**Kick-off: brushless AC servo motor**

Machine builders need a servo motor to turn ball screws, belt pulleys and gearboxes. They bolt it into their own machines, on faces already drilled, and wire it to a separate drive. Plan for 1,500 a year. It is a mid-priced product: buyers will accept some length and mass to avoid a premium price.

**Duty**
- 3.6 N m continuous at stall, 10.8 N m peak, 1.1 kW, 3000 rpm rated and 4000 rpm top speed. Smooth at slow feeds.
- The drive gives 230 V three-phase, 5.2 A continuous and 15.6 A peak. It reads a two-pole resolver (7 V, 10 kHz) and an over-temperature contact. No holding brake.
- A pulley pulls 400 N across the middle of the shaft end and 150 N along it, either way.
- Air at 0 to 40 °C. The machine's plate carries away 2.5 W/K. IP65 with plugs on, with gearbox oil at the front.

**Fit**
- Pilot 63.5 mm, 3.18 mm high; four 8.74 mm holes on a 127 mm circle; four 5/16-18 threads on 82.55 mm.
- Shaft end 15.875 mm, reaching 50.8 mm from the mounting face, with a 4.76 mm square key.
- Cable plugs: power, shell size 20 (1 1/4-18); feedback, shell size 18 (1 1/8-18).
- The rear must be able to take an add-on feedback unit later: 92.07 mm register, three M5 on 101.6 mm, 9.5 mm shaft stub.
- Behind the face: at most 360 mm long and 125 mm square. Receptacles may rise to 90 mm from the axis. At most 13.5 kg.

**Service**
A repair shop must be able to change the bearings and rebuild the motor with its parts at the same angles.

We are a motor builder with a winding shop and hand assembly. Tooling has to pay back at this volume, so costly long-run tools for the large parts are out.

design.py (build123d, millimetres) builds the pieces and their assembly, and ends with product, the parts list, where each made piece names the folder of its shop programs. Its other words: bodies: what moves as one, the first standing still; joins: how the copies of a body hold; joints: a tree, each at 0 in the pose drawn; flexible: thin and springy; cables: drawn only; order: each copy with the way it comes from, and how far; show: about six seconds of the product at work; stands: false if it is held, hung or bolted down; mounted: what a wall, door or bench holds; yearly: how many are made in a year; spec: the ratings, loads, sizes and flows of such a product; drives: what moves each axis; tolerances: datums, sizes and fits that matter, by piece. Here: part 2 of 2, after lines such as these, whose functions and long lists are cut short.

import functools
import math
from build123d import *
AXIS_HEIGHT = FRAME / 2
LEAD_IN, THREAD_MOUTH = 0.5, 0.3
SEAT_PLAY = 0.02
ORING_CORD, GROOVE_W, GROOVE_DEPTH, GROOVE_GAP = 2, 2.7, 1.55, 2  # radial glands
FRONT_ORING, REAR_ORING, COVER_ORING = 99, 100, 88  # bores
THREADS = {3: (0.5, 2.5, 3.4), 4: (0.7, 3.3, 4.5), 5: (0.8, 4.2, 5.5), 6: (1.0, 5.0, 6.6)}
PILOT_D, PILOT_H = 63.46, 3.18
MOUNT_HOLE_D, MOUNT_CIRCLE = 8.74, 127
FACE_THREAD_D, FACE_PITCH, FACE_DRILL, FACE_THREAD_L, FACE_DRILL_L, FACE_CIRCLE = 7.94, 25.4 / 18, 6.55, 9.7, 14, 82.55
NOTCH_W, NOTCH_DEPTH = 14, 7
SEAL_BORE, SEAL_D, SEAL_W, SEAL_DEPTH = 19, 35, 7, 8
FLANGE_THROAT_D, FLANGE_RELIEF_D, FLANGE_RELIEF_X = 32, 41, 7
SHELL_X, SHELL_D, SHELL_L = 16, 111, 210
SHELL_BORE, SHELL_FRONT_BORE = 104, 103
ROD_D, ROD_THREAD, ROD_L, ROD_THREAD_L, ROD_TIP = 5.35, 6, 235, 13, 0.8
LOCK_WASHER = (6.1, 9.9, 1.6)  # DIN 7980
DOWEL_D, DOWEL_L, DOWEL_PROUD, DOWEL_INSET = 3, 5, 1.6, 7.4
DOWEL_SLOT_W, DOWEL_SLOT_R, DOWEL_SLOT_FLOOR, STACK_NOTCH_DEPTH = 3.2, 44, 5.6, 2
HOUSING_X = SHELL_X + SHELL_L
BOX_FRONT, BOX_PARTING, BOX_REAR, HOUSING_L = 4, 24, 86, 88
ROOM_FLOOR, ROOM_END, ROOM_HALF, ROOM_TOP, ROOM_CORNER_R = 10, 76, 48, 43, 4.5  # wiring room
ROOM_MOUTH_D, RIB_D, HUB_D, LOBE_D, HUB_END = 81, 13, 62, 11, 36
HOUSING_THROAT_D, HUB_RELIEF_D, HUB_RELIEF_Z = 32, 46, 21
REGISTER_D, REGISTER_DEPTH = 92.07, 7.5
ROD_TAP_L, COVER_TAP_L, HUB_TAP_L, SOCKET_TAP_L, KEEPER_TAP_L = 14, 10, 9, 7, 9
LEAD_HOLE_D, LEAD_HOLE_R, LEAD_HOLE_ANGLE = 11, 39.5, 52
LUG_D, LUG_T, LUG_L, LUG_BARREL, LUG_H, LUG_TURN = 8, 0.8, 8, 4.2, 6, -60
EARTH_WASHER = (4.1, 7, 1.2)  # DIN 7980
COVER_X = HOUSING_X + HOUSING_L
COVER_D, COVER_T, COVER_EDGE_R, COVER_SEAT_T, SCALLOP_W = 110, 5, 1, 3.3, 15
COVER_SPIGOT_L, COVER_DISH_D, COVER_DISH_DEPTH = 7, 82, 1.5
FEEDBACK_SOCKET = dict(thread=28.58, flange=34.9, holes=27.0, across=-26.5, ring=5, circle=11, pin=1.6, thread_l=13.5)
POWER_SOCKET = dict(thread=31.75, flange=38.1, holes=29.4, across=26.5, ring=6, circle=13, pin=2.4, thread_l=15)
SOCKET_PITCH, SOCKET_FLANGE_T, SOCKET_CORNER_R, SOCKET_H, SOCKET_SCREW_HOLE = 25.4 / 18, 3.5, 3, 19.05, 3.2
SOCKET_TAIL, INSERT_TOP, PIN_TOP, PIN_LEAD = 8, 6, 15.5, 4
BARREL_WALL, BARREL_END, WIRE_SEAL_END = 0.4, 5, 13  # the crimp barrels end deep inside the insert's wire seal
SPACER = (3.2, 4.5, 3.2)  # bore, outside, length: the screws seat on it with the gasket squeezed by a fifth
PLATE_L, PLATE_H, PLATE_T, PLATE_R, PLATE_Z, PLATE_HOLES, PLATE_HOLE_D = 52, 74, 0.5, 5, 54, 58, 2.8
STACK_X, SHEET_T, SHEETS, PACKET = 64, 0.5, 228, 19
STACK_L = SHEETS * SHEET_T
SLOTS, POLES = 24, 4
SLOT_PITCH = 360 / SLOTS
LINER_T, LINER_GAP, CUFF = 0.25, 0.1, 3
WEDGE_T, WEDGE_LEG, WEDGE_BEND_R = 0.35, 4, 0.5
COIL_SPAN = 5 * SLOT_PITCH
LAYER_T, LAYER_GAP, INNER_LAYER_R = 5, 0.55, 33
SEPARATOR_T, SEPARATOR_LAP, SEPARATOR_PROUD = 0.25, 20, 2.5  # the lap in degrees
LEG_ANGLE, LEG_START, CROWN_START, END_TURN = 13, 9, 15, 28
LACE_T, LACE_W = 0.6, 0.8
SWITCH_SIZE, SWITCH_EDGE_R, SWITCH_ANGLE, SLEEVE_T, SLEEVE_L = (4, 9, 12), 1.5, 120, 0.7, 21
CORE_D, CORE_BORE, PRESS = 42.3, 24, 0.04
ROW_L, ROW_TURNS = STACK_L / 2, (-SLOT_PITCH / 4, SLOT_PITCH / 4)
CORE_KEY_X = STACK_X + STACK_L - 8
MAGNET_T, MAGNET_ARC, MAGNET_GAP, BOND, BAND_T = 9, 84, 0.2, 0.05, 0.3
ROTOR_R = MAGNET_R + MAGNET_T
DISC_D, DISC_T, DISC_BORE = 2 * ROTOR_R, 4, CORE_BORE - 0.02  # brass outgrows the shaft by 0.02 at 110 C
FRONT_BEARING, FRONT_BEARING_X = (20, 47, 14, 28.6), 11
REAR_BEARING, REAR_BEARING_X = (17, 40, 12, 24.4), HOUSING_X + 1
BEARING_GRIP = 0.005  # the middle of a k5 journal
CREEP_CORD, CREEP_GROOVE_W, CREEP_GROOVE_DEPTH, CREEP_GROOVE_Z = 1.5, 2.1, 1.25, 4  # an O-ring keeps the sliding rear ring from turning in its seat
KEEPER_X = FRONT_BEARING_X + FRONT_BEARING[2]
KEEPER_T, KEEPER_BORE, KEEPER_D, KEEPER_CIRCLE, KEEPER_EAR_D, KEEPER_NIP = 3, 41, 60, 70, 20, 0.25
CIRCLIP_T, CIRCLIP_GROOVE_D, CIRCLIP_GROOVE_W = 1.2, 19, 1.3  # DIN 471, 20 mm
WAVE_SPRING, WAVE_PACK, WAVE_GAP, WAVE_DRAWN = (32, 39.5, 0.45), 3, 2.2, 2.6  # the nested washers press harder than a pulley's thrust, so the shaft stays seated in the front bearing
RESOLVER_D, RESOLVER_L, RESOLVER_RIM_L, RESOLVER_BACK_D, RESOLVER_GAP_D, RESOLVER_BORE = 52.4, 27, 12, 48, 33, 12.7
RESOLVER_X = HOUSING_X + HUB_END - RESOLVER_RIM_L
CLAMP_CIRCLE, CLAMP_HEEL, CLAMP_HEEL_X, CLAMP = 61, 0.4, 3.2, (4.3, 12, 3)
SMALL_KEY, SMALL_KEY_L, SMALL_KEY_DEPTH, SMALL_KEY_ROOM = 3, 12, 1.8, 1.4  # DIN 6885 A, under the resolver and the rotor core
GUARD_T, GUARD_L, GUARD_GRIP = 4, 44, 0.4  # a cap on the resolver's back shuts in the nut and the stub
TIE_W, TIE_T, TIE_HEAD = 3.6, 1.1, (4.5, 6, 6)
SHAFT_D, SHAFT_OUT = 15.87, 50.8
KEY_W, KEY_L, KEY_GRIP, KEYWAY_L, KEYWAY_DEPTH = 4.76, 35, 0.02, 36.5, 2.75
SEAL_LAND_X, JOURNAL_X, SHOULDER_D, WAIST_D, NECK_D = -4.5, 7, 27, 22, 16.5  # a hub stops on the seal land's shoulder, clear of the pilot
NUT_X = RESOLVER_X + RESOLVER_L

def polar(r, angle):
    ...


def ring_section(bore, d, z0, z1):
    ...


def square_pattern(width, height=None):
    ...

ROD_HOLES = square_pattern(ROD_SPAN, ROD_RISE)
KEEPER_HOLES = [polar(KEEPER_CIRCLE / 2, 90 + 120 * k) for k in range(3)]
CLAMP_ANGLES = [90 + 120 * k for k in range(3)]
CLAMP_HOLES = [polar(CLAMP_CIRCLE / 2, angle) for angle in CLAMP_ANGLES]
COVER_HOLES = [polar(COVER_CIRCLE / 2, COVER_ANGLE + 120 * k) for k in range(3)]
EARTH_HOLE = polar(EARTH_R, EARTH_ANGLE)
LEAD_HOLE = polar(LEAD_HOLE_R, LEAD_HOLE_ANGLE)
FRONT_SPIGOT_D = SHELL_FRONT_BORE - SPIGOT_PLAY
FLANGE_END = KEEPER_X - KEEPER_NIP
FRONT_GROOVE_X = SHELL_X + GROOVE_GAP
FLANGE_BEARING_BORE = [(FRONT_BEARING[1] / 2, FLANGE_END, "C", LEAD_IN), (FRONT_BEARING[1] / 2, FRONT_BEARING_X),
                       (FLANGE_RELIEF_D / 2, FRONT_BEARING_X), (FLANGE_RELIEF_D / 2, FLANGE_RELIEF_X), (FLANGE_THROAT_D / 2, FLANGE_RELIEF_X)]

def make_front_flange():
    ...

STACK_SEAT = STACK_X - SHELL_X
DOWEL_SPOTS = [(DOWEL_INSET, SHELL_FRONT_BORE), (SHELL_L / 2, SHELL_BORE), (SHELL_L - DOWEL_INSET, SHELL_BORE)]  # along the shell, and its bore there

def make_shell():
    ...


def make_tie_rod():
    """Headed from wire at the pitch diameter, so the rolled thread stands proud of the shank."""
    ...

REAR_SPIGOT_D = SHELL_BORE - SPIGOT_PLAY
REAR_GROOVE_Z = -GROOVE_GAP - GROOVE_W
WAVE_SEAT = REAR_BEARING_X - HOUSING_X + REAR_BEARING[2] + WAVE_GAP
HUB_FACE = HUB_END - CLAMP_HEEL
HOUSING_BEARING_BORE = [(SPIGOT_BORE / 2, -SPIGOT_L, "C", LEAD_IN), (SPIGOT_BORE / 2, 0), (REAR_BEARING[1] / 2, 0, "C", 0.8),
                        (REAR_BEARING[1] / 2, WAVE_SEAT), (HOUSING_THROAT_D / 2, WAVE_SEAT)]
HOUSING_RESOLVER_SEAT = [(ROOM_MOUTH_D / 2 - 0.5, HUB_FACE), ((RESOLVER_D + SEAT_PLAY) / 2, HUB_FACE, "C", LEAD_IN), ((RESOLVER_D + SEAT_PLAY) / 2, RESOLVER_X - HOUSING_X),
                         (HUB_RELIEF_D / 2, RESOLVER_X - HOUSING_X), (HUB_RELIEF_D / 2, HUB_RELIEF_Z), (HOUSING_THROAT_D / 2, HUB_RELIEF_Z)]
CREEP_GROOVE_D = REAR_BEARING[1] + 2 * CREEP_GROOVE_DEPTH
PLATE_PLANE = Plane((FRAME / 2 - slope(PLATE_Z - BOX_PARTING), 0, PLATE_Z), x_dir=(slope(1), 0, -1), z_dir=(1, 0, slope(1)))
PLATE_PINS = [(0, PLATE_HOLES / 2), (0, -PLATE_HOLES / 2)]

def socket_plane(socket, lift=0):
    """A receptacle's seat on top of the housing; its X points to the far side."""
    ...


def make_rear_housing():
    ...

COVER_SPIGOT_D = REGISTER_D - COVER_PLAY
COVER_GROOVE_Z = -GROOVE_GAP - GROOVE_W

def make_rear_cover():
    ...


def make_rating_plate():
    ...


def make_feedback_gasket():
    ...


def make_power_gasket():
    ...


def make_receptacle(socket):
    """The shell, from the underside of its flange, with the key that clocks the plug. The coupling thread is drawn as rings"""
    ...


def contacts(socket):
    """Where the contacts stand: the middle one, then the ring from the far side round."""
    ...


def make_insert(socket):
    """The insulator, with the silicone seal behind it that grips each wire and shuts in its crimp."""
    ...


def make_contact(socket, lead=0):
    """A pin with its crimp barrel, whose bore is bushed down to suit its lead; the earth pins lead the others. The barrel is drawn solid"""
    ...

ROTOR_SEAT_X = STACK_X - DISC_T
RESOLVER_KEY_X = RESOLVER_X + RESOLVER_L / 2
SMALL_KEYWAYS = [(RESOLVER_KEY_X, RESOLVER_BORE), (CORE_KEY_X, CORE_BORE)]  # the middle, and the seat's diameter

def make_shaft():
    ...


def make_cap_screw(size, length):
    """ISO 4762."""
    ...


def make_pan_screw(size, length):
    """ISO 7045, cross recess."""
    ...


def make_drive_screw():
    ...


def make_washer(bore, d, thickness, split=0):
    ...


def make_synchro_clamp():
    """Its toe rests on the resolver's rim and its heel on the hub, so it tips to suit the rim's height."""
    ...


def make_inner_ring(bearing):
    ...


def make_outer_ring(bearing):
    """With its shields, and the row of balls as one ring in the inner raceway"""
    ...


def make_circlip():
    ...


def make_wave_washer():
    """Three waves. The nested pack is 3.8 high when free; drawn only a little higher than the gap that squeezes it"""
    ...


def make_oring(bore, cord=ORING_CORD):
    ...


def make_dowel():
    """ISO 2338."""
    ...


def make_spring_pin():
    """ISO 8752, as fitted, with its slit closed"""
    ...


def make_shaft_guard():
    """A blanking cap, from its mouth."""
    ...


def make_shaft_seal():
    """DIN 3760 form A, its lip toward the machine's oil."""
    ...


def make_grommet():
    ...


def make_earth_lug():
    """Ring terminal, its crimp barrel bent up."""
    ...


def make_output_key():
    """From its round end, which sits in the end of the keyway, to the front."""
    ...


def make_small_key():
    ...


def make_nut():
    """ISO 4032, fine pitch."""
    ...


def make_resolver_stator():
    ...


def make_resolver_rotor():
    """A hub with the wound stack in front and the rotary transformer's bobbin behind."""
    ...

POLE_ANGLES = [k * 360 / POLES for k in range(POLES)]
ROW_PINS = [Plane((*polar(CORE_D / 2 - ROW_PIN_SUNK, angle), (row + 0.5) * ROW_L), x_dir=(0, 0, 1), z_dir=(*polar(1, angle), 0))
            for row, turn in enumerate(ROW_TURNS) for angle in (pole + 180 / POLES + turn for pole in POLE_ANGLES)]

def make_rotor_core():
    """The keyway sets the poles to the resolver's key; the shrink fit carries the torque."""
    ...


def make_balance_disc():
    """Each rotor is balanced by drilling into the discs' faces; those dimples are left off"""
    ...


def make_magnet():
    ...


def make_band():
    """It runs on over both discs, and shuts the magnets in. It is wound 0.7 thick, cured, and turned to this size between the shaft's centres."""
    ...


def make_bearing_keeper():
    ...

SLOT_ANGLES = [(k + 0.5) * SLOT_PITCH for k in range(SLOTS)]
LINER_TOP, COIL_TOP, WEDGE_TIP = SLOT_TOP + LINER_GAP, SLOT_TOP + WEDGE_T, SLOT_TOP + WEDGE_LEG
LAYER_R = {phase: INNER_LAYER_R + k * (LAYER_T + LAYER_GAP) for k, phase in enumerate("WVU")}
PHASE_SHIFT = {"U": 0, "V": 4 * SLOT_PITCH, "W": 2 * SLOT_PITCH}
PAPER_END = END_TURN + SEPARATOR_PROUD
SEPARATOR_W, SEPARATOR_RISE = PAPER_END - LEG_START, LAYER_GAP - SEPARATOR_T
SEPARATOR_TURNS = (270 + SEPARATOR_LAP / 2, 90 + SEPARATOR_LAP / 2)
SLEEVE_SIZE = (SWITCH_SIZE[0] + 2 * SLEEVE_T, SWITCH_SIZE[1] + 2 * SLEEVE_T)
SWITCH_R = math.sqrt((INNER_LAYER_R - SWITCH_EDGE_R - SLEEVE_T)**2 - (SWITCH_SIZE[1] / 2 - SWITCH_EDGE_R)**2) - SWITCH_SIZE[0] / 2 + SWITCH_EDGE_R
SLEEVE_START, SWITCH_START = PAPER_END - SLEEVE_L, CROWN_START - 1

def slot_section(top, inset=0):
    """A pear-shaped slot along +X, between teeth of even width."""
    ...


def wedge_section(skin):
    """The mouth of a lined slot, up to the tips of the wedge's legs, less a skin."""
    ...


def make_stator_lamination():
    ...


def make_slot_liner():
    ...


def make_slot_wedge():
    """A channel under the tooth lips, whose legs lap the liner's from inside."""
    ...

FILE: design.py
def make_coil(phase):
    """One pole's coil, about the middle of the stack: two sides in slots, and an arch at each end in that phase's layer. Its 35 turns are one solid"""
    r, end = LAYER_R[phase], STACK_L / 2
    side, mouth = slot_section(WEDGE_TIP, LINER_T) + wedge_section(WEDGE_T), slot_section(COIL_TOP, LINER_T)
    with BuildPart() as arch:
        revolve(Rot(0, 0, -(COIL_SPAN + LEG_ANGLE) / 2) * ring_section(2 * r, 2 * (r + LAYER_T), end + LEG_START, end + END_TURN), Axis.Z, COIL_SPAN + LEG_ANGLE)
        fillet(arch.edges().filter_by(GeomType.LINE).group_by(Axis.Z)[-1], 11)
        revolve(Rot(0, 0, -(COIL_SPAN - LEG_ANGLE) / 2) * ring_section(r, 4 * r, end, end + CROWN_START), Axis.Z, COIL_SPAN - LEG_ANGLE, mode=Mode.SUBTRACT)
        fillet([e for e in arch.edges().filter_by(GeomType.LINE) if abs(e.center().Z - end - CROWN_START) < 0.01], 3)
    legs = arch.faces().group_by(Axis.Z)[0].sort_by(Axis.Y)
    with BuildPart() as coil:
        add(arch.part)
        for leg, angle in zip(legs, (-COIL_SPAN / 2, COIL_SPAN / 2)):
            cuff = Pos(0, 0, end + CUFF) * Rot(0, 0, angle)
            loft([cuff * mouth, leg], ruled=True)
            extrude(cuff * side, end + CUFF, dir=(0, 0, -1))
        mirror(about=Plane.XY)
    return coil.part


def make_separator(phase):
    """A strip of insulation round that phase's end turns. A short straight lifts its last quarter turn, which laps the first end."""
    r = LAYER_R[phase] + LAYER_T
    section = ring_section(2 * r, 2 * (r + SEPARATOR_T), 0, SEPARATOR_W)
    straight = Rot(0, 0, SEPARATOR_TURNS[0]) * section
    way = Vector(polar(1, SEPARATOR_TURNS[0] + 90))
    with BuildPart() as separator:
        revolve(section, Axis.Z, SEPARATOR_TURNS[0])
        extrude(straight, SEPARATOR_RISE, dir=way)
        revolve(Pos(way * SEPARATOR_RISE) * straight, Axis(way * SEPARATOR_RISE, (0, 0, 1)), SEPARATOR_TURNS[1])
    return separator.part


def make_inner_separator():
    return make_separator("W")


def make_outer_separator():
    return make_separator("V")


def make_lacing(over_switch=False):
    """One loop of cord round all three layers of end turns and their paper, from the stack's face outward."""
    inner, outer, near, sleeve = LAYER_R["W"], LAYER_R["U"] + LAYER_T, CUFF + 1, SWITCH_R - SLEEVE_SIZE[0] / 2
    inside = [(sleeve, PAPER_END), (sleeve, SLEEVE_START), (inner, near + 2)] if over_switch else [(inner + LAYER_T, PAPER_END), (inner, END_TURN)]
    with BuildPart() as loop:
        with BuildSketch(Plane.XZ):
            held = Polygon((inner, near), (outer, near), (outer, END_TURN), (outer - LAYER_T, PAPER_END), *inside, align=None)
            offset(amount=LACE_T)
            add(held, mode=Mode.SUBTRACT)
        extrude(amount=LACE_W / 2, both=True)
    return loop.part


def make_thermal_switch():
    with BuildPart() as switch:
        with BuildSketch():
            RectangleRounded(*SWITCH_SIZE[:2], SWITCH_EDGE_R)
        extrude(amount=SWITCH_SIZE[2])
    return switch.part


def make_switch_sleeve():
    """It runs on past both ends of the switch."""
    with BuildPart() as sleeve:
        with BuildSketch():
            RectangleRounded(*SLEEVE_SIZE, SWITCH_EDGE_R + SLEEVE_T)
            RectangleRounded(*SWITCH_SIZE[:2], SWITCH_EDGE_R, mode=Mode.SUBTRACT)
        extrude(amount=SLEEVE_L)
    return sleeve.part


# ---------------------------------------------------------------- places


def at(x, spot=(0, 0), turn=0):
    """x behind the mounting face, at a spot beside the axis, with Z to the rear."""
    return Plane((x, spot[0], AXIS_HEIGHT + spot[1]), x_dir=(0, 1, 0), z_dir=(1, 0, 0)).location * Rot(0, 0, turn)


def facing_front(x, spot=(0, 0), turn=0):
    return at(x, spot, turn) * Rot(180, 0, 0)


def on_socket(socket, lift=SPACER[2], spot=(0, 0)):
    return at(HOUSING_X) * socket_plane(socket, lift).location * Pos(*spot)


SOCKET_SCREW_LIFT = SPACER[2] + SOCKET_FLANGE_T
ON_PLATE = at(HOUSING_X) * PLATE_PLANE.location
STACK_MIDDLE, STACK_END = STACK_X + STACK_L / 2, STACK_X + STACK_L
CROWN_X = STACK_END + END_TURN
LACE_ANGLES = [k * 3 * SLOT_PITCH for k in range(SLOTS // 3)]
HUB_X, LUG_X = HOUSING_X + HUB_END, HOUSING_X + HUB_FACE
GUARD_X, GUARD_R = HUB_X + CLAMP[2] + 4, RESOLVER_BACK_D / 2 + GUARD_T  # its mouth stops on the heads of the clamp screws
TIE_X = GUARD_X + 3.5
MAGNET_SPOTS = [(STACK_X + row * ROW_L + MAGNET_GAP, pole + turn) for row, turn in enumerate(ROW_TURNS) for pole in POLE_ANGLES]
SOCKET_HOLES = [(socket, spot) for socket in (POWER_SOCKET, FEEDBACK_SOCKET) for spot in square_pattern(socket["holes"])]

# ---------------------------------------------------------------- leads

UP, REAR, FRONT = [0, 0, 1], [1, 0, 0], [-1, 0, 0]
POWER_LEAD, LINK_LEAD, THIN_LEAD, SWITCH_LEAD, RESOLVER_LEAD = 2.4, 1.6, 1.4, 1.8, 1.1
LINK_REACH, LINK_SHIFT, LINK_RISE, LEAD_RISE, SWITCH_RISE, BUNDLE_R = 22, 1, 6.5, 8, 6, 2.4
# The power bundle clears the hub, and is tied to the guard on the far side; the resolver's leads lie side by side under the tie on the near side
POWER_ANGLE, RESOLVER_ANGLE, RESOLVER_FAN, HUB_PASS = 32, 148, 2.4, (HUB_X - 4, 36)
BUNDLE_OUTSIDE = BUNDLE_R + POWER_LEAD / 2
# Each phase starts at the coil on this angle, on its leading (1) or trailing (-1) side: 120 electrical degrees apart
PHASE_START = {"U": (90, 1), "V": (60, -1), "W": (30, 1)}


def point(x, r, angle):
    y, z = polar(r, angle)
    return [x, y, AXIS_HEIGHT + z]


def lead(d, finish, *stations):
    return {"d": d, "finish": finish, "through": [["stator", list(place), list(way)] for place, way in stations]}


def coil_end(phase, coil, end):
    """Radius and angle at which the current enters (end 1) or leaves (-1) a phase's first to fourth coil. Every second coil runs backward."""
    first, side = PHASE_START[phase]
    side *= end * (-1) ** coil
    return LAYER_R[phase] + LAYER_T / 2 - side * LINK_SHIFT, first + POLE_ANGLES[coil] + side * LINK_REACH


def round_axis(rise, r, angle, sense):
    return point(CROWN_X + rise, r, angle), [0, *polar(1, angle + 90 * sense)]


def link(start, end, rise=LINK_RISE):
    """A sleeved hoop on the rear end turns, from one coil to the next."""
    (r0, a0), (r1, a1) = start, end
    return lead(LINK_LEAD, "white silicone", (point(CROWN_X, *start), REAR), round_axis(rise, r0, a0 + math.degrees(rise / r0), 1),
                round_axis(rise, r1, a1 - math.degrees(rise / r1), 1), (point(CROWN_X, *end), FRONT))


def service_loop(socket, number, d, across, height):
    """Runs past a contact, turns back under it and rises through the wire seal: slack to click the contact in with the receptacle lifted."""
    x, y, z = (on_socket(socket, spot=contacts(socket)[number]) * Pos(0, 0, -WIRE_SEAL_END)).position
    bend, height = 3.5 * d + 1, AXIS_HEIGHT + height
    low = z - bend
    span = math.hypot(y - across, low - height)
    way, turn = [0, (y - across) / span, (low - height) / span], min(span / 2, bend)
    rise = [([x + bend + turn, across + way[1] * run, height + way[2] * run], way) for run in sorted({turn, span - turn})]
    return [([x + bend, across, height], REAR), *rise, ([x + bend, y, low], FRONT), ([x, y, z], UP), ([x, y, z + WIRE_SEAL_END - BARREL_END], UP)]


def to_power_socket(place, number, d):
    """The way through the grommet and under the tie, at one of five places in the bundle, and on to a contact."""
    dy, dz = polar(BUNDLE_R, LEAD_HOLE_ANGLE + 72 * place)
    hole, tied = (LEAD_HOLE_R, LEAD_HOLE_ANGLE), (GUARD_R + BUNDLE_OUTSIDE, POWER_ANGLE)
    run = [point(HOUSING_X - 2, *hole), point(HOUSING_X + ROOM_FLOOR + 2, *hole), point(*HUB_PASS, POWER_ANGLE), point(TIE_X, *tied)]
    y, z = polar(*tied)
    return [*[([a, b + dy, c + dz], REAR) for a, b, c in run], *service_loop(POWER_SOCKET, number, d, y + dy, z + dz)]


def phase_lead(phase, colour, place, number):
    r, angle = coil_end(phase, 0, 1)
    way_round = [round_axis(LEAD_RISE, r - 1, angle - 12, -1), round_axis(LEAD_RISE, r - 3, LEAD_HOLE_ANGLE + 13, -1)] if angle > 90 else []
    return lead(POWER_LEAD, f"{colour} silicone", (point(CROWN_X, r, angle), REAR), *way_round, *to_power_socket(place, number, POWER_LEAD))


def switch_lead(side, place, number):
    """Double insulated; it runs on a circle of its own, inside the phases' hoops."""
    start, r = at(STACK_END, turn=SWITCH_ANGLE) * Pos(SWITCH_R, 2.2 * side), SWITCH_R + 1 - side
    return lead(SWITCH_LEAD, "yellow silicone", ((start * Pos(0, 0, SWITCH_START + SWITCH_SIZE[2])).position, REAR), ((start * Pos(0, 0, PAPER_END)).position, REAR),
                round_axis(SEPARATOR_PROUD + SWITCH_RISE + 1 + side, r, SWITCH_ANGLE - 20, -1),
                round_axis(SEPARATOR_PROUD + SWITCH_RISE + 1 + side, r + 3, LEAD_HOLE_ANGLE + 17, -1), *to_power_socket(place, number, SWITCH_LEAD))


def earth_lead(d, number):
    x, y, z = (at(LUG_X, EARTH_HOLE, LUG_TURN) * Pos(LUG_L, 0, LUG_H)).position
    return lead(d, "green silicone", ([x, y, z], REAR), *service_loop(POWER_SOCKET, number, d, y, z - AXIS_HEIGHT))


def resolver_lead(number, colour):
    """Leaves the side of the resolver's case in front of the guard."""
    order = sorted(range(len(contacts(FEEDBACK_SOCKET))), key=lambda k: -contacts(FEEDBACK_SOCKET)[k][0])
    angle, r = RESOLVER_ANGLE + RESOLVER_FAN * (order.index(number) - 2.5), GUARD_R + RESOLVER_LEAD / 2
    return lead(RESOLVER_LEAD, f"{colour} PTFE", (point(GUARD_X - r + RESOLVER_BACK_D / 2, RESOLVER_BACK_D / 2, angle), [0, *polar(1, angle)]),
                (point(GUARD_X, r, angle), REAR), (point(TIE_X, r, angle), REAR), *service_loop(FEEDBACK_SOCKET, number, RESOLVER_LEAD, *polar(r, angle)))


def make_cable_tie():
    """Drawn tight round the guard's mouth and both sets of leads, with its head in the room's lower corner."""
    flat = GUARD_R * 0.7
    with BuildPart() as tie:
        with BuildSketch(mode=Mode.PRIVATE) as held:
            Circle(GUARD_R)
            for angle, r, reach in ((POWER_ANGLE, BUNDLE_OUTSIDE, GUARD_R + BUNDLE_OUTSIDE), (RESOLVER_ANGLE, flat, GUARD_R + RESOLVER_LEAD + 0.1 - flat)):
                lean = math.degrees(math.acos((GUARD_R - r) / reach))
                with Locations(Rot(0, 0, angle)):
                    Polygon(polar(GUARD_R, -lean), Vector(reach, 0) + polar(r, -lean), Vector(reach, 0) + polar(r, lean), polar(GUARD_R, lean), align=None)
                    with Locations((reach, 0)):
                        Circle(r)
        with BuildSketch():
            offset(held.sketch, TIE_T)
            add(held.sketch, mode=Mode.SUBTRACT)
        extrude(amount=TIE_W / 2, both=True)
        with Locations(Rot(0, 0, 240) * Pos(GUARD_R, 0)):
            Box(*TIE_HEAD, align=(Align.MIN, Align.CENTER, Align.CENTER))
    return tie.part


if __name__ == "__main__":
    tie_rod, lock_washer = make_tie_rod(), make_washer(*LOCK_WASHER, split=0.6)
    cover_screw, inner_screw, socket_screw, drive_screw = make_cap_screw(5, 12), make_cap_screw(4, 10), make_pan_screw(3, 12), make_drive_screw()
    clamp, spacer, wave_washer = make_synchro_clamp(), make_washer(*SPACER), make_wave_washer()
    power_pin, earth_pin, feedback_pin = make_contact(POWER_SOCKET), make_contact(POWER_SOCKET, PIN_LEAD), make_contact(FEEDBACK_SOCKET)
    lamination, liner, wedge, lacing = make_stator_lamination(), make_slot_liner(), make_slot_wedge(), make_lacing()
    coils = {phase: make_coil(phase) for phase in "UVW"}
    inner_separator, outer_separator = make_inner_separator(), make_outer_separator()
    disc, magnet, spring_pin, small_key, dowel = make_balance_disc(), make_magnet(), make_spring_pin(), make_small_key(), make_dowel()
    assembly = Compound(children=[
        at(0) * make_front_flange(),  # Front flange-1
        at(SHELL_X) * make_shell(),  # Shell-1
        *[at(SHELL_X + z, (0, DOWEL_PROUD - bore / 2)) * Rot(90, 0, 0) * dowel for z, bore in DOWEL_SPOTS],  # Shell dowel
        at(HOUSING_X) * make_rear_housing(),  # Rear housing-1
        at(COVER_X) * make_rear_cover(),  # Rear cover-1
        *[facing_front(NOTCH_DEPTH, spot) * lock_washer for spot in ROD_HOLES],  # Lock washer
        *[facing_front(NOTCH_DEPTH - LOCK_WASHER[2], spot) * tie_rod for spot in ROD_HOLES],  # Tie rod
        *[at(COVER_X + COVER_SEAT_T, spot) * cover_screw for spot in COVER_HOLES],  # Cover screw, thread lock
        at(FRONT_GROOVE_X + GROOVE_W / 2) * make_oring(FRONT_ORING),  # Front O-ring-1
        at(HOUSING_X + REAR_GROOVE_Z + GROOVE_W / 2) * make_oring(REAR_ORING),  # Rear O-ring-1
        at(COVER_X + COVER_GROOVE_Z + GROOVE_W / 2) * make_oring(COVER_ORING),  # Cover O-ring-1
        at(SEAL_DEPTH - PILOT_H - SEAL_W) * make_shaft_seal(),  # Shaft seal-1
        ON_PLATE * make_rating_plate(),  # Rating plate-1
        *[ON_PLATE * Pos(*spot, PLATE_T) * drive_screw for spot in PLATE_PINS],  # Drive screw
        on_socket(POWER_SOCKET, 0) * make_power_gasket(),  # Power gasket-1
        on_socket(POWER_SOCKET) * make_receptacle(POWER_SOCKET),  # Power receptacle-1
        on_socket(POWER_SOCKET) * make_insert(POWER_SOCKET),  # Power insert-1
        *[on_socket(POWER_SOCKET, spot=spot) * earth_pin for spot in contacts(POWER_SOCKET)[:2]],  # Earth pin
        *[on_socket(POWER_SOCKET, spot=spot) * power_pin for spot in contacts(POWER_SOCKET)[2:]],  # Power pin
        on_socket(FEEDBACK_SOCKET, 0) * make_feedback_gasket(),  # Feedback gasket-1
        on_socket(FEEDBACK_SOCKET) * make_receptacle(FEEDBACK_SOCKET),  # Feedback receptacle-1
        on_socket(FEEDBACK_SOCKET) * make_insert(FEEDBACK_SOCKET),  # Feedback insert-1
        *[on_socket(FEEDBACK_SOCKET, spot=spot) * feedback_pin for spot in contacts(FEEDBACK_SOCKET)],  # Feedback pin
        *[on_socket(socket, 0, spot) * spacer for socket, spot in SOCKET_HOLES],  # Gasket spacer
        *[on_socket(socket, SOCKET_SCREW_LIFT, spot) * socket_screw for socket, spot in SOCKET_HOLES],  # Receptacle screw, thread lock
        at(HOUSING_X, LEAD_HOLE) * make_grommet(),  # Grommet-1
        at(LUG_X, EARTH_HOLE, LUG_TURN) * make_earth_lug(),  # Earth lug-1
        at(LUG_X + LUG_T, EARTH_HOLE) * make_washer(*EARTH_WASHER, split=0.4),  # Earth lock washer-1
        at(LUG_X + LUG_T + EARTH_WASHER[2], EARTH_HOLE) * make_cap_screw(4, 8),  # Earth screw-1
        *[at(STACK_X + k * SHEET_T) * lamination for k in range(SHEETS)],  # Stator lamination
        *[at(STACK_X - CUFF, turn=a) * liner for a in SLOT_ANGLES],  # Slot liner
        *[at(STACK_X - CUFF, turn=a) * wedge for a in SLOT_ANGLES],  # Slot wedge
        *[at(STACK_MIDDLE, turn=a + PHASE_SHIFT["U"]) * coils["U"] for a in POLE_ANGLES],  # Stator coil U
        *[at(STACK_MIDDLE, turn=a + PHASE_SHIFT["V"]) * coils["V"] for a in POLE_ANGLES],  # Stator coil V
        *[at(STACK_MIDDLE, turn=a + PHASE_SHIFT["W"]) * coils["W"] for a in POLE_ANGLES],  # Stator coil W
        *[at(x) * outer_separator for x in (STACK_X - PAPER_END, STACK_END + LEG_START)],  # Outer phase separator
        *[at(x) * inner_separator for x in (STACK_X - PAPER_END, STACK_END + LEG_START)],  # Inner phase separator
        *[place * lacing for a in LACE_ANGLES for place in (facing_front(STACK_X, turn=a), at(STACK_END, turn=a))],  # Lacing cord
        at(STACK_END + SWITCH_START, turn=SWITCH_ANGLE) * Pos(SWITCH_R, 0) * make_thermal_switch(),  # Thermal switch-1
        at(STACK_END + SLEEVE_START, turn=SWITCH_ANGLE) * Pos(SWITCH_R, 0) * make_switch_sleeve(),  # Switch sleeve-1
        at(STACK_END, turn=SWITCH_ANGLE) * make_lacing(over_switch=True),  # Switch cord-1
        at(FRONT_BEARING_X) * make_outer_ring(FRONT_BEARING),  # Front bearing outer ring-1
        at(KEEPER_X) * make_bearing_keeper(),  # Bearing keeper-1
        *[at(KEEPER_X + KEEPER_T, spot) * inner_screw for spot in KEEPER_HOLES],  # Keeper screw, thread lock
        at(REAR_BEARING_X) * make_outer_ring(REAR_BEARING),  # Rear bearing outer ring-1
        *[at(HOUSING_X + WAVE_SEAT - (WAVE_GAP + WAVE_DRAWN) / 2 + k * WAVE_SPRING[2]) * wave_washer for k in reversed(range(WAVE_PACK))],  # Wave washer
        at(HOUSING_X + CREEP_GROOVE_Z + CREEP_GROOVE_W / 2) * make_oring(REAR_BEARING[1], CREEP_CORD),  # Bearing O-ring-1
        at(RESOLVER_X) * make_resolver_stator(),  # Resolver stator-1
        *[at(HUB_X, spot, angle) * clamp for spot, angle in zip(CLAMP_HOLES, CLAMP_ANGLES)],  # Synchro clamp
        *[at(HUB_X + CLAMP[2], spot) * inner_screw for spot in CLAMP_HOLES],  # Clamp screw, thread lock
        at(GUARD_X) * make_shaft_guard(),  # Shaft guard-1
        at(TIE_X) * make_cable_tie(),  # Cable tie-1
        at(0) * make_shaft(),  # Shaft-1
        at(KEYWAY_L - SHAFT_OUT) * Pos(SHAFT_D / 2 - KEYWAY_DEPTH, 0) * make_output_key(),  # Output key-1
        *[at(x) * disc for x in (ROTOR_SEAT_X, STACK_END)],  # Balance disc
        at(CORE_KEY_X) * Pos(CORE_BORE / 2 - SMALL_KEY_DEPTH, 0) * small_key,  # Core key-1
        at(STACK_X) * make_rotor_core(),  # Rotor core-1
        *[at(STACK_X) * plane.location * spring_pin for plane in ROW_PINS],  # Locating pin
        *[at(x, turn=angle) * magnet for x, angle in MAGNET_SPOTS],  # Rotor magnet
        at(ROTOR_SEAT_X + LEAD_IN) * make_band(),  # Rotor band-1
        at(FRONT_BEARING_X) * make_inner_ring(FRONT_BEARING),  # Front bearing inner ring-1
        at(FRONT_BEARING_X - CIRCLIP_T) * make_circlip(),  # Retaining ring-1
        at(REAR_BEARING_X) * make_inner_ring(REAR_BEARING),  # Rear bearing inner ring-1
        at(RESOLVER_KEY_X) * Pos(RESOLVER_BORE / 2 - SMALL_KEY_DEPTH, 0) * small_key,  # Resolver key-1
        at(RESOLVER_X) * make_resolver_rotor(),  # Resolver rotor-1
        at(NUT_X) * make_nut(),  # Resolver nut, thread lock-1
    ])


def copies(name, count):
    return [f"{name}-{k + 1}" for k in range(count)]


def made(name, material, finish, **more):
    return {name: {"folder": name.lower().replace(" ", "_"), "material": material, "finish": finish, **more}}


def thread(male, d, pitch, start, end):
    return {"male": male, "d": d, "pitch": pitch, "from": list(start), "to": list(end)}


def tapped(size, spots, z, length):
    return [thread(False, size, THREADS[size][0], (x, y, z), (x, y, z + length)) for x, y in spots]


def coil_in(slot):
    """The coil that has a side in that slot."""
    return next(f"Stator coil {phase}-{k + 1}" for phase in "UVW" for k, pole in enumerate(POLE_ANGLES) for side in (-1, 1)
                if (pole + PHASE_SHIFT[phase] + side * COIL_SPAN / 2) % 360 == SLOT_ANGLES[slot])


def wedges_of(phase):
    return [f"Slot wedge-{k + 1}" for k in range(SLOTS) if coil_in(k).startswith(f"Stator coil {phase}")]


def coil_under(angle):
    """The inner or outer coil whose arch a lacing at that angle goes round."""
    return f"Stator coil {'W' if angle % 90 else 'U'}-{int(angle // 90) + 1}"


def keyway_width(x, z):
    """At a keyway's round end. The band lies wholly under the key's size, as P9 does."""
    return {"at": [x, 0, z], "size": "JS9"}


def groove_root(spigot_d, z):
    return {"at": [spigot_d / 2 - GROOVE_DEPTH, 0, z + GROOVE_W / 2], "size": "h9"}


def put(names, way=None, travel=None, **more):
    return {"put": [names] if isinstance(names, str) else names, **({"from": way, "travel": travel} if way else {}), **more}


TOP_RPM = 4000
BLACK = "#1f2023 paint"
PAPER, PAPER_GRADE = "card", "aramid-polyimide-aramid laminate NKN, class H, 180 C"  # the stock is this grade, no cellulose; it is cut and formed like card
POWER_UNIT = "receptacle MS3452W20-15P, 7 rear-release crimp contacts size 12 with reduced barrels (4 for 1.5 mm2, 3 for 0.5 mm2), 500 V 23 A"
FEEDBACK_UNIT = "receptacle MS3452W18-12P, 6 rear-release crimp contacts size 16 with reduced barrels (for 0.2 mm2), 500 V 13 A"
FRONT_UNIT, REAR_UNIT = (f"deep-groove ball bearing {size}-2Z/C3, shielded, filled with 160 C grease" for size in (6204, 6203))
RESOLVER_UNIT = "frameless brushless resolver size 21, 2 poles, 7 V 10 kHz, ratio 0.5"
WIRE = "enamelled copper winding wire 0.7 mm class H, 2 in hand, 35 turns"
CORD = "glass lacing cord 0.8 mm"
DRAB = "#6f665e paint"  # olive drab cadmium, which conducts
COVER_SCREW, SOCKET_SCREW, KEEPER_SCREW, CLAMP_SCREW, NUT = (f"{name}, thread lock" for name in ("Cover screw", "Receptacle screw", "Keeper screw", "Clamp screw", "Resolver nut"))
POWER_PARTS = ["Power receptacle-1", "Power insert-1", *copies("Earth pin", 2), *copies("Power pin", 5)]
FEEDBACK_PARTS = ["Feedback receptacle-1", "Feedback insert-1", *copies("Feedback pin", 6)]
SHEET_NAMES = copies("Stator lamination", SHEETS)
PACKETS = [SHEET_NAMES[k:k + PACKET] for k in range(0, SHEETS, PACKET)]
MAGNETS, PINS, DOWELS = copies("Rotor magnet", len(MAGNET_SPOTS)), copies("Locating pin", len(ROW_PINS)), copies("Shell dowel", len(DOWEL_SPOTS))

product = {
    "name": "AC servo motor",
    "yearly": 1500,
    "pieces": {
        # Both castings are heat treated to T6 before they are machined; their steps leave that out
        **made("Front flange", "aluminium A356", BLACK, threads=tapped(4, KEEPER_HOLES, FLANGE_END, -KEEPER_TAP_L)),
        **made("Shell", "mild steel S235", "#1c1c22 paint"),
        **made("Rear housing", "aluminium A356", BLACK, threads=tapped(ROD_THREAD, ROD_HOLES, BOX_FRONT, ROD_TAP_L)),
        **made("Rear cover", "aluminium 6061-T6", BLACK),
        **made("Tie rod", "bolt steel 23MnB4", "blackened steel", threads=[thread(True, ROD_THREAD, 1, (0, 0, -ROD_L), (0, 0, ROD_THREAD_L - ROD_L))]),
        **made("Rating plate", "aluminium 5052-H32", "aluminium"),
        **made("Power gasket", "rubber FKM", "black rubber"),
        **made("Feedback gasket", "rubber FKM", "black rubber"),
        **made("Stator lamination", "electrical steel M400-50A", "steel"),
        **made("Slot liner", PAPER, "#eadfbd plastic", grade=PAPER_GRADE),
        **made("Slot wedge", PAPER, "#d9c48f plastic", grade=PAPER_GRADE),

        **made("Outer phase separator", PAPER, "#eadfbd plastic", grade=PAPER_GRADE),
        **made("Inner phase separator", PAPER, "#eadfbd plastic", grade=PAPER_GRADE),
        **made("Bearing keeper", "structural steel S355", "zinc steel"),
        **made("Shaft", "steel C45", "steel"),
        **made("Rotor core", "structural steel S355", "steel"),
        **made("Balance disc", "brass C360", "brass"),
        **{f"Stator coil {phase}": {"bought": f"{WIRE}, phase {phase}", "material": "copper", "finish": "copper", "grams": 102} for phase in "UVW"},
        # One cord runs right round each end winding; it is drawn as single loops
        "Lacing cord": {"bought": CORD, "material": "glass fibre", "finish": "white plastic", "grams": 0.1},
        "Switch cord": {"bought": f"{CORD}, long loop", "material": "glass fibre", "finish": "white plastic", "grams": 0.1},
        "Thermal switch": {"bought": "thermal cut-out switch, normally closed, 155 C, 1 A 250 V, insulated case 2.5 kV, double-insulated leads 4 kV", "finish": "grey plastic", "grams": 2},
        "Switch sleeve": {"bought": "silicone-coated glass sleeving 8 x 0.7, class H, 4 kV", "material": "glass fibre", "finish": "#b5482a plastic", "grams": 0.5},
        "Rotor magnet": {"bought": "sintered ferrite magnet arc R30.2 x R21.2 x 56.6, 84 degrees, ground, Br 0.45 T, radially oriented, unmagnetised", "material": "ferrite", "finish": "#3a3a3c paint", "grams": 94},
        "Rotor band": {"bought": "resin glass banding tape, class H", "material": "glass fibre", "finish": "#c9c39a plastic", "grams": 13},
        "Locating pin": {"bought": "spring pin ISO 8752 2 x 8", "material": "stainless steel 304", "finish": "stainless steel"},
        "Shell dowel": {"bought": "ISO2338 3x5", "finish": "blackened steel"},
        "Front bearing outer ring": {"bought": FRONT_UNIT, "material": "bearing steel 100Cr6", "finish": "steel", "grams": 78},
        "Front bearing inner ring": {"bought": FRONT_UNIT, "material": "bearing steel 100Cr6", "finish": "steel", "grams": 30},
        "Rear bearing outer ring": {"bought": REAR_UNIT, "material": "bearing steel 100Cr6", "finish": "steel", "grams": 47},
        "Rear bearing inner ring": {"bought": REAR_UNIT, "material": "bearing steel 100Cr6", "finish": "steel", "grams": 19},
        "Bearing O-ring": {"bought": f"ORING {REAR_BEARING[1]}x{CREEP_CORD}", "material": "rubber FKM"},
        "Retaining ring": {"bought": "circlip DIN 471 20 x 1.2", "material": "spring steel", "finish": "blackened steel", "flexible": True},
        "Wave washer": {"bought": "wave spring washer 32 x 39.5 x 0.45 for a 40 mm bearing, 2.9 free, 86 N at 1.3", "material": "spring steel", "finish": "blackened steel", "flexible": True},
        "Resolver stator": {"bought": RESOLVER_UNIT, "finish": "stainless steel", "grams": 190},
        "Resolver rotor": {"bought": RESOLVER_UNIT, "finish": "copper", "grams": 90},
        **{name: {"bought": "parallel key DIN 6885 A 3 x 3 x 12", "material": "steel C45", "finish": "steel"} for name in ("Resolver key", "Core key")},
        "Shaft guard": {"bought": "silicone blanking cap 48 x 40, wall 4, 70 Shore A", "material": "silicone", "finish": "#2a4f9c rubber"},
        "Cable tie": {"bought": "cable tie ETFE 3.6 x 280, 170 C", "material": "PTFE", "finish": "#3fa7b5 plastic", "grams": 1.5},
        NUT: {"bought": "ISO4032 M12x1"},
        "Output key": {"bought": "square key ANSI B17.1 3/16 x 1 3/8 in, one end round", "material": "steel C45", "finish": "steel"},
        "Synchro clamp": {"bought": "synchro clamp 12 x 3 for M4", "material": "steel", "finish": "zinc steel"},
        "Gasket spacer": {"bought": "plain spacer 3.2 x 4.5, 1/8 in long", "material": "steel", "finish": "zinc steel"},
        "Earth lock washer": {"bought": "spring lock washer DIN 7980 M4", "material": "spring steel", "finish": "zinc steel"},
        "Lock washer": {"bought": "spring lock washer DIN 7980 M6", "material": "spring steel", "finish": "blackened steel"},
        CLAMP_SCREW: {"bought": "ISO4762 M4x10"},
        "Earth screw": {"bought": "ISO4762 M4x8", "finish": "zinc steel"},
        KEEPER_SCREW: {"bought": "ISO4762 M4x10"},
        COVER_SCREW: {"bought": "ISO4762 M5x12", "finish": "blackened steel"},
        SOCKET_SCREW: {"bought": "ISO7045 M3x12", "finish": "blackened steel"},
        "Drive screw": {"bought": "round-head drive screw type U, knurled, No. 2 x 1/8 in", "material": "steel", "finish": "zinc steel"},
        "Front O-ring": {"bought": f"ORING {FRONT_ORING}x2", "material": "rubber FKM"},
        "Rear O-ring": {"bought": f"ORING {REAR_ORING}x2", "material": "rubber FKM"},
        "Cover O-ring": {"bought": f"ORING {COVER_ORING}x2", "material": "rubber FKM"},
        "Shaft seal": {"bought": "radial shaft seal FKM 19 x 35 x 7", "material": "rubber FKM", "finish": "#4a3228 rubber", "grams": 9},
        "Grommet": {"bought": "silicone sleeve grommet 8 x 11", "material": "silicone", "finish": "black rubber"},
        "Earth lug": {"bought": "crimp ring terminal M4, 1.5 to 2.5 mm2, upright", "material": "copper", "finish": "tin"},
        "Power receptacle": {"bought": POWER_UNIT, "material": "aluminium", "finish": DRAB, "grams": 19},
        "Power insert": {"bought": POWER_UNIT, "finish": "black plastic", "grams": 11},
        "Power pin": {"bought": POWER_UNIT, "material": "brass", "finish": "silver"},
        "Earth pin": {"bought": POWER_UNIT, "material": "brass", "finish": "silver"},
        "Feedback receptacle": {"bought": FEEDBACK_UNIT, "material": "aluminium", "finish": DRAB, "grams": 16},
        "Feedback insert": {"bought": FEEDBACK_UNIT, "finish": "black plastic", "grams": 9},
        "Feedback pin": {"bought": FEEDBACK_UNIT, "material": "brass", "finish": "silver"},
    },
    "bodies": {
        "stator": ["Front flange-1"],
        "rotor": ["Shaft-1", "Output key-1", *copies("Balance disc", 2), "Core key-1", "Rotor core-1", *PINS, *MAGNETS, "Rotor band-1", "Front bearing inner ring-1",
                  "Retaining ring-1", "Rear bearing inner ring-1", "Resolver key-1", "Resolver rotor-1", f"{NUT}-1"],
    },
    "joins": [
        *[[a, b, "weld"] for a, b in zip(SHEET_NAMES, SHEET_NAMES[1:])],  # four seams in the grooves on the stack's back, their beads left off
        *[[name, "Shell-1", "glue"] for name in SHEET_NAMES],  # high-temperature retaining compound
        *[[f"Slot liner-{k + 1}", SHEET_NAMES[0], "glue"] for k in range(SLOTS)],
        *[[coil_in(k), f"Slot liner-{k + 1}", "glue"] for k in range(SLOTS)],
        *[[f"Slot wedge-{k + 1}", coil_in(k), "glue"] for k in range(SLOTS)],
        *[[f"{name} phase separator-{k}", f"Stator coil {phase}-1", "glue"] for name, phase in (("Outer", "V"), ("Inner", "W")) for k in (1, 2)],
        *[[f"Lacing cord-{2 * k + 1 + end}", coil_under(a), "tie"] for k, a in enumerate(LACE_ANGLES) for end in (0, 1)],
        ["Switch cord-1", "Stator coil U-2", "tie"], ["Switch sleeve-1", "Stator coil W-2", "glue"], ["Thermal switch-1", "Switch sleeve-1", "glue"],
        # Core and discs go on warm and shrink tight
        *[[name, "Shaft-1", "press"] for name in ("Rotor core-1", *copies("Balance disc", 2), "Front bearing inner ring-1", "Rear bearing inner ring-1")],
        *[[name, "Shaft-1", "press"] for name in ("Output key-1", "Resolver key-1", "Core key-1")],  # tapped in, and gripped by the keyway's two flanks only
        *[[name, "Rotor core-1", "press"] for name in PINS],
        *[[name, "Rotor core-1", "glue"] for name in MAGNETS],
        *[[name, "Shell-1", "press"] for name in DOWELS],  # m6 in H7, wet with retaining compound, which seals them
        ["Shaft guard-1", "Resolver stator-1", "press"], ["Cable tie-1", "Shaft guard-1", "tie"],
        *[["Rotor band-1", name, "glue"] for name in (*MAGNETS, *copies("Balance disc", 2))],
        ["Shaft seal-1", "Front flange-1", "press"],  # its rubber case is 0.2 over the bore; drawn as fitted
        ["Grommet-1", "Rear housing-1", "press"],  # its barb also catches behind the wall
        *[[name, "Rear housing-1", "press"] for name in copies("Drive screw", 2)],
    ],
    "joints": [{"name": "shaft", "type": "hinge", "on": "stator", "moves": "rotor", "at": [0, 0, AXIS_HEIGHT], "axis": [1, 0, 0]}],
    # 4 poles of 1.7 mWb and 140 turns a phase give 49.5 V per 1000 rpm, 2.7 ohm and 13.5 mH between lines, and 0.82 N m/A cold, 0.71 hot.
    # The rated 3.6 N m is the stall torque: 5.05 A and 138 W, which the black skin and a mounting plate of 2.5 W/K shed in 40 C air with the shell
    # at 102 C and the end turns at 115 C. At 3000 rpm the lasting torque is 2.5 N m, and the loss 103 W.
    "drives": [{"joint": "shaft", "by": ["Stator coil U-1", "Rotor magnet-1"], "rated": 3.6, "peak": 10.8, "speed": TOP_RPM * 6, "brake": False}],
    # Supplies, all from the separate servo drive, which also holds the fuses and the stop circuit:
    #   motor: 230 V three-phase, 5.2 A at stall, 15.6 A peak; power contacts 2 to 4, leads of 1.5 mm2, four coils in series a phase, every second one backward, in star
    #   earth and cable screen: the two leading power contacts, to the earth lug on the housing; leads of 1.5 and 0.5 mm2, crimped in it together
    #   thermal switch: 24 V, 1 A at most, in the drive's enable circuit; power contacts 5 and 6, leads of 0.5 mm2; its insulated case, its sleeve and its leads part it twice from the winding
    #   resolver: 7 V 10 kHz, 50 mA; excitation, sine and cosine pairs on the six feedback contacts, leads of 0.2 mm2
    # Each lead ends in a crimped pin that clicks into its keyed receptacle from behind, and is released again for a change of bearings.
    "cables": [
        phase_lead("U", "red", 0, 2), phase_lead("V", "white", 4, 3), phase_lead("W", "black", 3, 4),
        *[link(coil_end(phase, k, -1), coil_end(phase, k + 1, 1)) for phase in "UVW" for k in range(POLES - 1)],
        *[link(coil_end(phase, POLES - 1, -1), coil_end("U", POLES - 1, -1), LEAD_RISE) for phase in "VW"],  # star point
        switch_lead(-1, 2, 5), switch_lead(1, 1, 6),
        earth_lead(POWER_LEAD, 1), earth_lead(THIN_LEAD, 0),
        *[resolver_lead(k, colour) for k, colour in enumerate(("white", "orange", "red", "black", "yellow", "blue"))],
    ],
    "order": [
        # The sheets go on one mandrel and are welded as one stack; the packets only count them
        *[{"group": f"packet {k + 1}", "steps": [put(packet[0]), *[put(name, REAR, 1) for name in packet[1:]]]} for k, packet in enumerate(PACKETS)],
        put("@packet 1"), *[put(f"@packet {k + 1}", REAR, 1) for k in range(1, len(PACKETS))],
        put(copies("Slot liner", SLOTS), REAR, 120),
        # All coils are wound on forms and drawn in through the slots' mouths, each phase with its wedges in the same stroke
        put(wedges_of("U"), REAR, 122), put(copies("Stator coil U", POLES), in_place="wound"),
        put("Outer phase separator-1", FRONT, 23), put("Outer phase separator-2", REAR, 23),
        put(wedges_of("V"), REAR, 150), put(copies("Stator coil V", POLES), in_place="wound"),
        put("Inner phase separator-1", FRONT, 23), put("Inner phase separator-2", REAR, 23),
        put(wedges_of("W"), REAR, 150), put(copies("Stator coil W", POLES), in_place="wound"),
        {"group": "switch", "steps": [put("Switch sleeve-1"), put("Thermal switch-1", REAR, 18)]}, put("@switch", REAR, 23),
        put([*copies("Lacing cord", 2 * len(LACE_ANGLES)), "Switch cord-1"], in_place="tied"),
        {"group": "shell", "steps": [put("Shell-1"), put(DOWELS, [0, 0, -1], 7)]},
        put("@shell", FRONT, 195),  # the stack's notch runs on the dowels
        {"group": "rotor", "steps": [
            put("Shaft-1"), put("Balance disc-1", REAR, 250), put("Core key-1", [0, 1, 0], 4), put("Rotor core-1", REAR, 245), put("Balance disc-2", REAR, 130),
            *[put(name, list((at(0) * plane.location).z_axis.direction), 6) for name, plane in zip(PINS, ROW_PINS)],
            *[put(name, [0, *polar(1, angle)], 20) for name, (_, angle) in zip(MAGNETS, MAGNET_SPOTS)],
            # The band is cured and turned. Then a four-pole fixture, set by the output keyway, magnetises both rows north, south, north, south, and the rotor is balanced
            put("Rotor band-1", in_place="wound"),
            put(["Rear bearing inner ring-1", "Rear bearing outer ring-1"], REAR, 80)]},
        {"group": "front end", "steps": [
            put("Front flange-1"), put("Front O-ring-1", REAR, 10), put(["Front bearing inner ring-1", "Front bearing outer ring-1"], REAR, 16),
            put("Bearing keeper-1", REAR, 10), put(copies(KEEPER_SCREW, 3), REAR, 60),  # to 1 N m: the ears bear on their tips, and clamp the ring with 1.7 kN
            put("@rotor", REAR, 80),  # pressed home against a sleeve that reaches the inner ring through the seal's bore
            put("Retaining ring-1", FRONT, 65)]},
        {"group": "rear end", "steps": [
            put("Rear housing-1"), put("Grommet-1", FRONT, 25), *[put(name, FRONT, 30) for name in copies("Wave washer", WAVE_PACK)],  # wave in wave
            put("Bearing O-ring-1", FRONT, 20), put("Rear O-ring-1", FRONT, 10)]},
        put("@front end", FRONT, 290), put("@rear end", REAR, 90),  # each spigot's slot takes its dowel
        put(copies("Lock washer", 4), FRONT, 10), put(copies("Tie rod", 4), FRONT, 247),  # crosswise, to 4 N m
        put("Resolver key-1", [0, 1, 0], 4, path=[[0, 4, 0], [60, 0, 0]]),
        put(["Resolver rotor-1", "Resolver stator-1"], REAR, 70), put(f"{NUT}-1", REAR, 40),
        put([*copies("Synchro clamp", 3), "Earth lug-1"], REAR, 55), put("Earth lock washer-1", REAR, 55), put("Earth screw-1", REAR, 65),
        put(copies(CLAMP_SCREW, 3), REAR, 65),  # to 0.7 N m, once the resolver is turned to its null
        put("Shaft guard-1", REAR, 50),
        put(["Power gasket-1", "Feedback gasket-1"], UP, 5), put(copies("Gasket spacer", 8), UP, 6),
        put(POWER_PARTS, UP, 20), put(FEEDBACK_PARTS, UP, 20), put(copies(SOCKET_SCREW, 8), UP, 30),
        put("Cable tie-1", in_place="tied"),
        {"group": "cover", "steps": [put("Rear cover-1"), put("Cover O-ring-1", FRONT, 10)]},
        put("@cover", REAR, 12), put(copies(COVER_SCREW, 3), REAR, 15),
        put("Rating plate-1", list(ON_PLATE.z_axis.direction), 5), put(copies("Drive screw", 2), list(ON_PLATE.z_axis.direction), 8),
        put("Shaft seal-1", FRONT, 60), put("Output key-1", [0, 1, 0], 8),
    ],
    "stands": False, "mounted": ["Front flange-1"],
    "show": [{"move": {"shaft": 360}, "seconds": 1.5}, {"move": {"shaft": 90}, "seconds": 1.2}, {"move": {"shaft": 1440}, "seconds": 3.3, "steady": True}],
    "tolerances": {
        "Front flange": {"general": "ISO 2768-mK", "datums": [[0, SHELL_D / 2 - 2, SHELL_X], [FRONT_SPIGOT_D / 2, 0, SHELL_X + 1]], "features": [
            {"at": [FRONT_SPIGOT_D / 2, 0, SHELL_X + 1], "size": "h7"}, {"at": [FRONT_SPIGOT_D / 2, 0, SHELL_X + DOWEL_SLOT_FLOOR], "size": "h7"}, groove_root(FRONT_SPIGOT_D, FRONT_GROOVE_X),
            {"at": [SEAL_D / 2, 0, 0], "size": "H8", "position": 0.1, "ra": 1.6},
            {"at": [PILOT_D / 2, 0, -PILOT_H / 2], "size": [-0.036, 0.04], "position": 0.05}, {"at": [0, MOUNT_CIRCLE / 3, 0], "place": 0.05},
            {"at": [FLANGE_BEARING_BORE[1][0], 0, KEEPER_X - 5], "size": [-0.013, 0.003], "position": 0.04, "ra": 0.8},  # K6
            {"at": [FLANGE_RELIEF_D / 2 + 1, 0, FRONT_BEARING_X], "place": 0.02}, {"at": [KEEPER_D / 2 - 3, 0, FLANGE_END], "place": 0.02}]},
        "Rear housing": {"general": "ISO 2768-mK", "datums": [[0, SHELL_D / 2 - 2, 0], [REAR_SPIGOT_D / 2, 0, -1]], "features": [
            {"at": [REAR_SPIGOT_D / 2, 0, -1], "size": "h7"}, {"at": [REAR_SPIGOT_D / 2, 0, -DOWEL_SLOT_FLOOR], "size": "h7"}, groove_root(REAR_SPIGOT_D, REAR_GROOVE_Z),
            {"at": [REGISTER_D / 2, 0, HOUSING_L - REGISTER_DEPTH / 2], "size": "H8", "ra": 1.6},
            {"at": [CREEP_GROOVE_D / 2, 0, CREEP_GROOVE_Z + CREEP_GROOVE_W / 2], "size": "H9"}, {"at": [REAR_BEARING[1] / 2, 0, CREEP_GROOVE_Z / 2], "size": "H6", "ra": 0.8},
            {"at": [HOUSING_BEARING_BORE[3][0], 0, WAVE_SEAT * 0.6], "size": "H6", "position": 0.03, "ra": 0.8}, {"at": [HOUSING_THROAT_D / 2 + 2, 0, WAVE_SEAT], "place": 0.1},
            {"at": [HOUSING_RESOLVER_SEAT[2][0], 0, HUB_END - 5], "size": "H7", "position": 0.05}, {"at": [HUB_RELIEF_D / 2 + 1, 0, RESOLVER_X - HOUSING_X], "place": 0.1}]},
        "Rear cover": {"general": "ISO 2768-mK", "datums": [[COVER_D / 2 - 2, 0, 0], [COVER_SPIGOT_D / 2, 0, -1]], "features": [
            {"at": [COVER_SPIGOT_D / 2, 0, -1], "size": "h8"}, {"at": [COVER_SPIGOT_D / 2, 0, 1 - COVER_SPIGOT_L], "size": "h8"}, groove_root(COVER_SPIGOT_D, COVER_GROOVE_Z)]},
        "Shell": {"general": "ISO 2768-mK", "datums": [[SHELL_D / 2 - 2, 0, 0], [SHELL_BORE / 2, 0, SHELL_L / 2]], "features": [
            {"at": [SHELL_BORE / 2, 0, SHELL_L / 2], "size": "H7"}, {"at": [SHELL_FRONT_BORE / 2, 0, STACK_SEAT / 2], "size": "H7", "position": 0.05},
            {"at": [SHELL_D / 2 - 2, 0, SHELL_L], "place": 0.1}, *({"at": [DOWEL_D / 2, 2 - SHELL_D / 2, z], "size": "H7", "position": 0.1} for z, _ in DOWEL_SPOTS)]},
        "Shaft": {"general": "ISO 2768-mK", "datums": [[SHOULDER_D / 2 - 2, 0, KEEPER_X], [(FRONT_BEARING[0] + BEARING_GRIP) / 2, 0, KEEPER_X - 5]], "features": [
            {"at": [-SHAFT_D / 2, 0, -SHAFT_OUT / 2], "size": [-0.008, 0.005], "position": 0.04, "ra": 0.8},
            {"at": [SEAL_BORE / 2, 0, JOURNAL_X / 2], "size": "h8", "ra": 0.4},
            {"at": [(FRONT_BEARING[0] + BEARING_GRIP) / 2, 0, KEEPER_X - 5], "size": "js5", "ra": 0.4},
            {"at": [(REAR_BEARING[0] + BEARING_GRIP) / 2, 0, REAR_BEARING_X + 5], "size": "js5", "ra": 0.4},
            {"at": [(CORE_BORE + PRESS) / 2, 0, STACK_MIDDLE], "size": "js5", "position": 0.02},
            {"at": [(SEAT_PLAY - RESOLVER_BORE) / 2, 0, RESOLVER_KEY_X], "size": "js6", "position": 0.02},
            keyway_width(SHAFT_D / 2 - KEYWAY_DEPTH / 2, KEYWAY_L - SHAFT_OUT), *(keyway_width(seat / 2 - 1, x + SMALL_KEY_L / 2) for x, seat in SMALL_KEYWAYS),
            {"at": [WAIST_D / 2 - 1.5, 0, REAR_BEARING_X], "place": 0.1}, {"at": [NECK_D / 2 - 1, 0, RESOLVER_X], "place": 0.1}]},
        "Rotor core": {"general": "ISO 2768-mK", "datums": [[0, CORE_D / 2 - 4, 0], [0, CORE_BORE / 2, ROW_L]], "features": [
            {"at": [0, CORE_BORE / 2, ROW_L], "size": "H7"}, {"at": [0, CORE_D / 2, ROW_L], "size": "h8", "position": 0.05},
            *({"at": [CORE_BORE / 2 + SMALL_KEY_ROOM / 2, side * (SMALL_KEY / 2 + SEAT_PLAY), ROW_L], "place": 0.02} for side in (-1, 1))]},
        "Rotor band": {"features": [{"at": [ROTOR_R + BAND_T, 0, ROW_L], "size": "h10", "position": 0.05}]},  # turned on the finished rotor, which leaves a running gap of 0.5
        "Balance disc": {"features": [{"at": [DISC_BORE / 2, 0, DISC_T / 2], "size": "H7"}, {"at": [DISC_D / 2, 0, DISC_T / 2], "size": "h9"}]},
    },
    "spec": {
        "size": [373.1, None, None],
        "grams": 11500,
        "volts": 230, "watts": 1100, "ip": 65, "rpm": TOP_RPM,
        "celsius": [0, 100],  # from a cold shop to the case at rated torque
        "loads": [{"joint": "shaft", "newton_metres": 10.8}, {"on": "Shaft-1", "newtons": 400, "way": [0, 0, -1], "at": [-SHAFT_OUT / 2, 0, AXIS_HEIGHT]}],
        "mates": [["Front flange-1", f"PCD {MOUNT_CIRCLE}"], ["Front flange-1", f"PCD {FACE_CIRCLE}"]],
    },
}
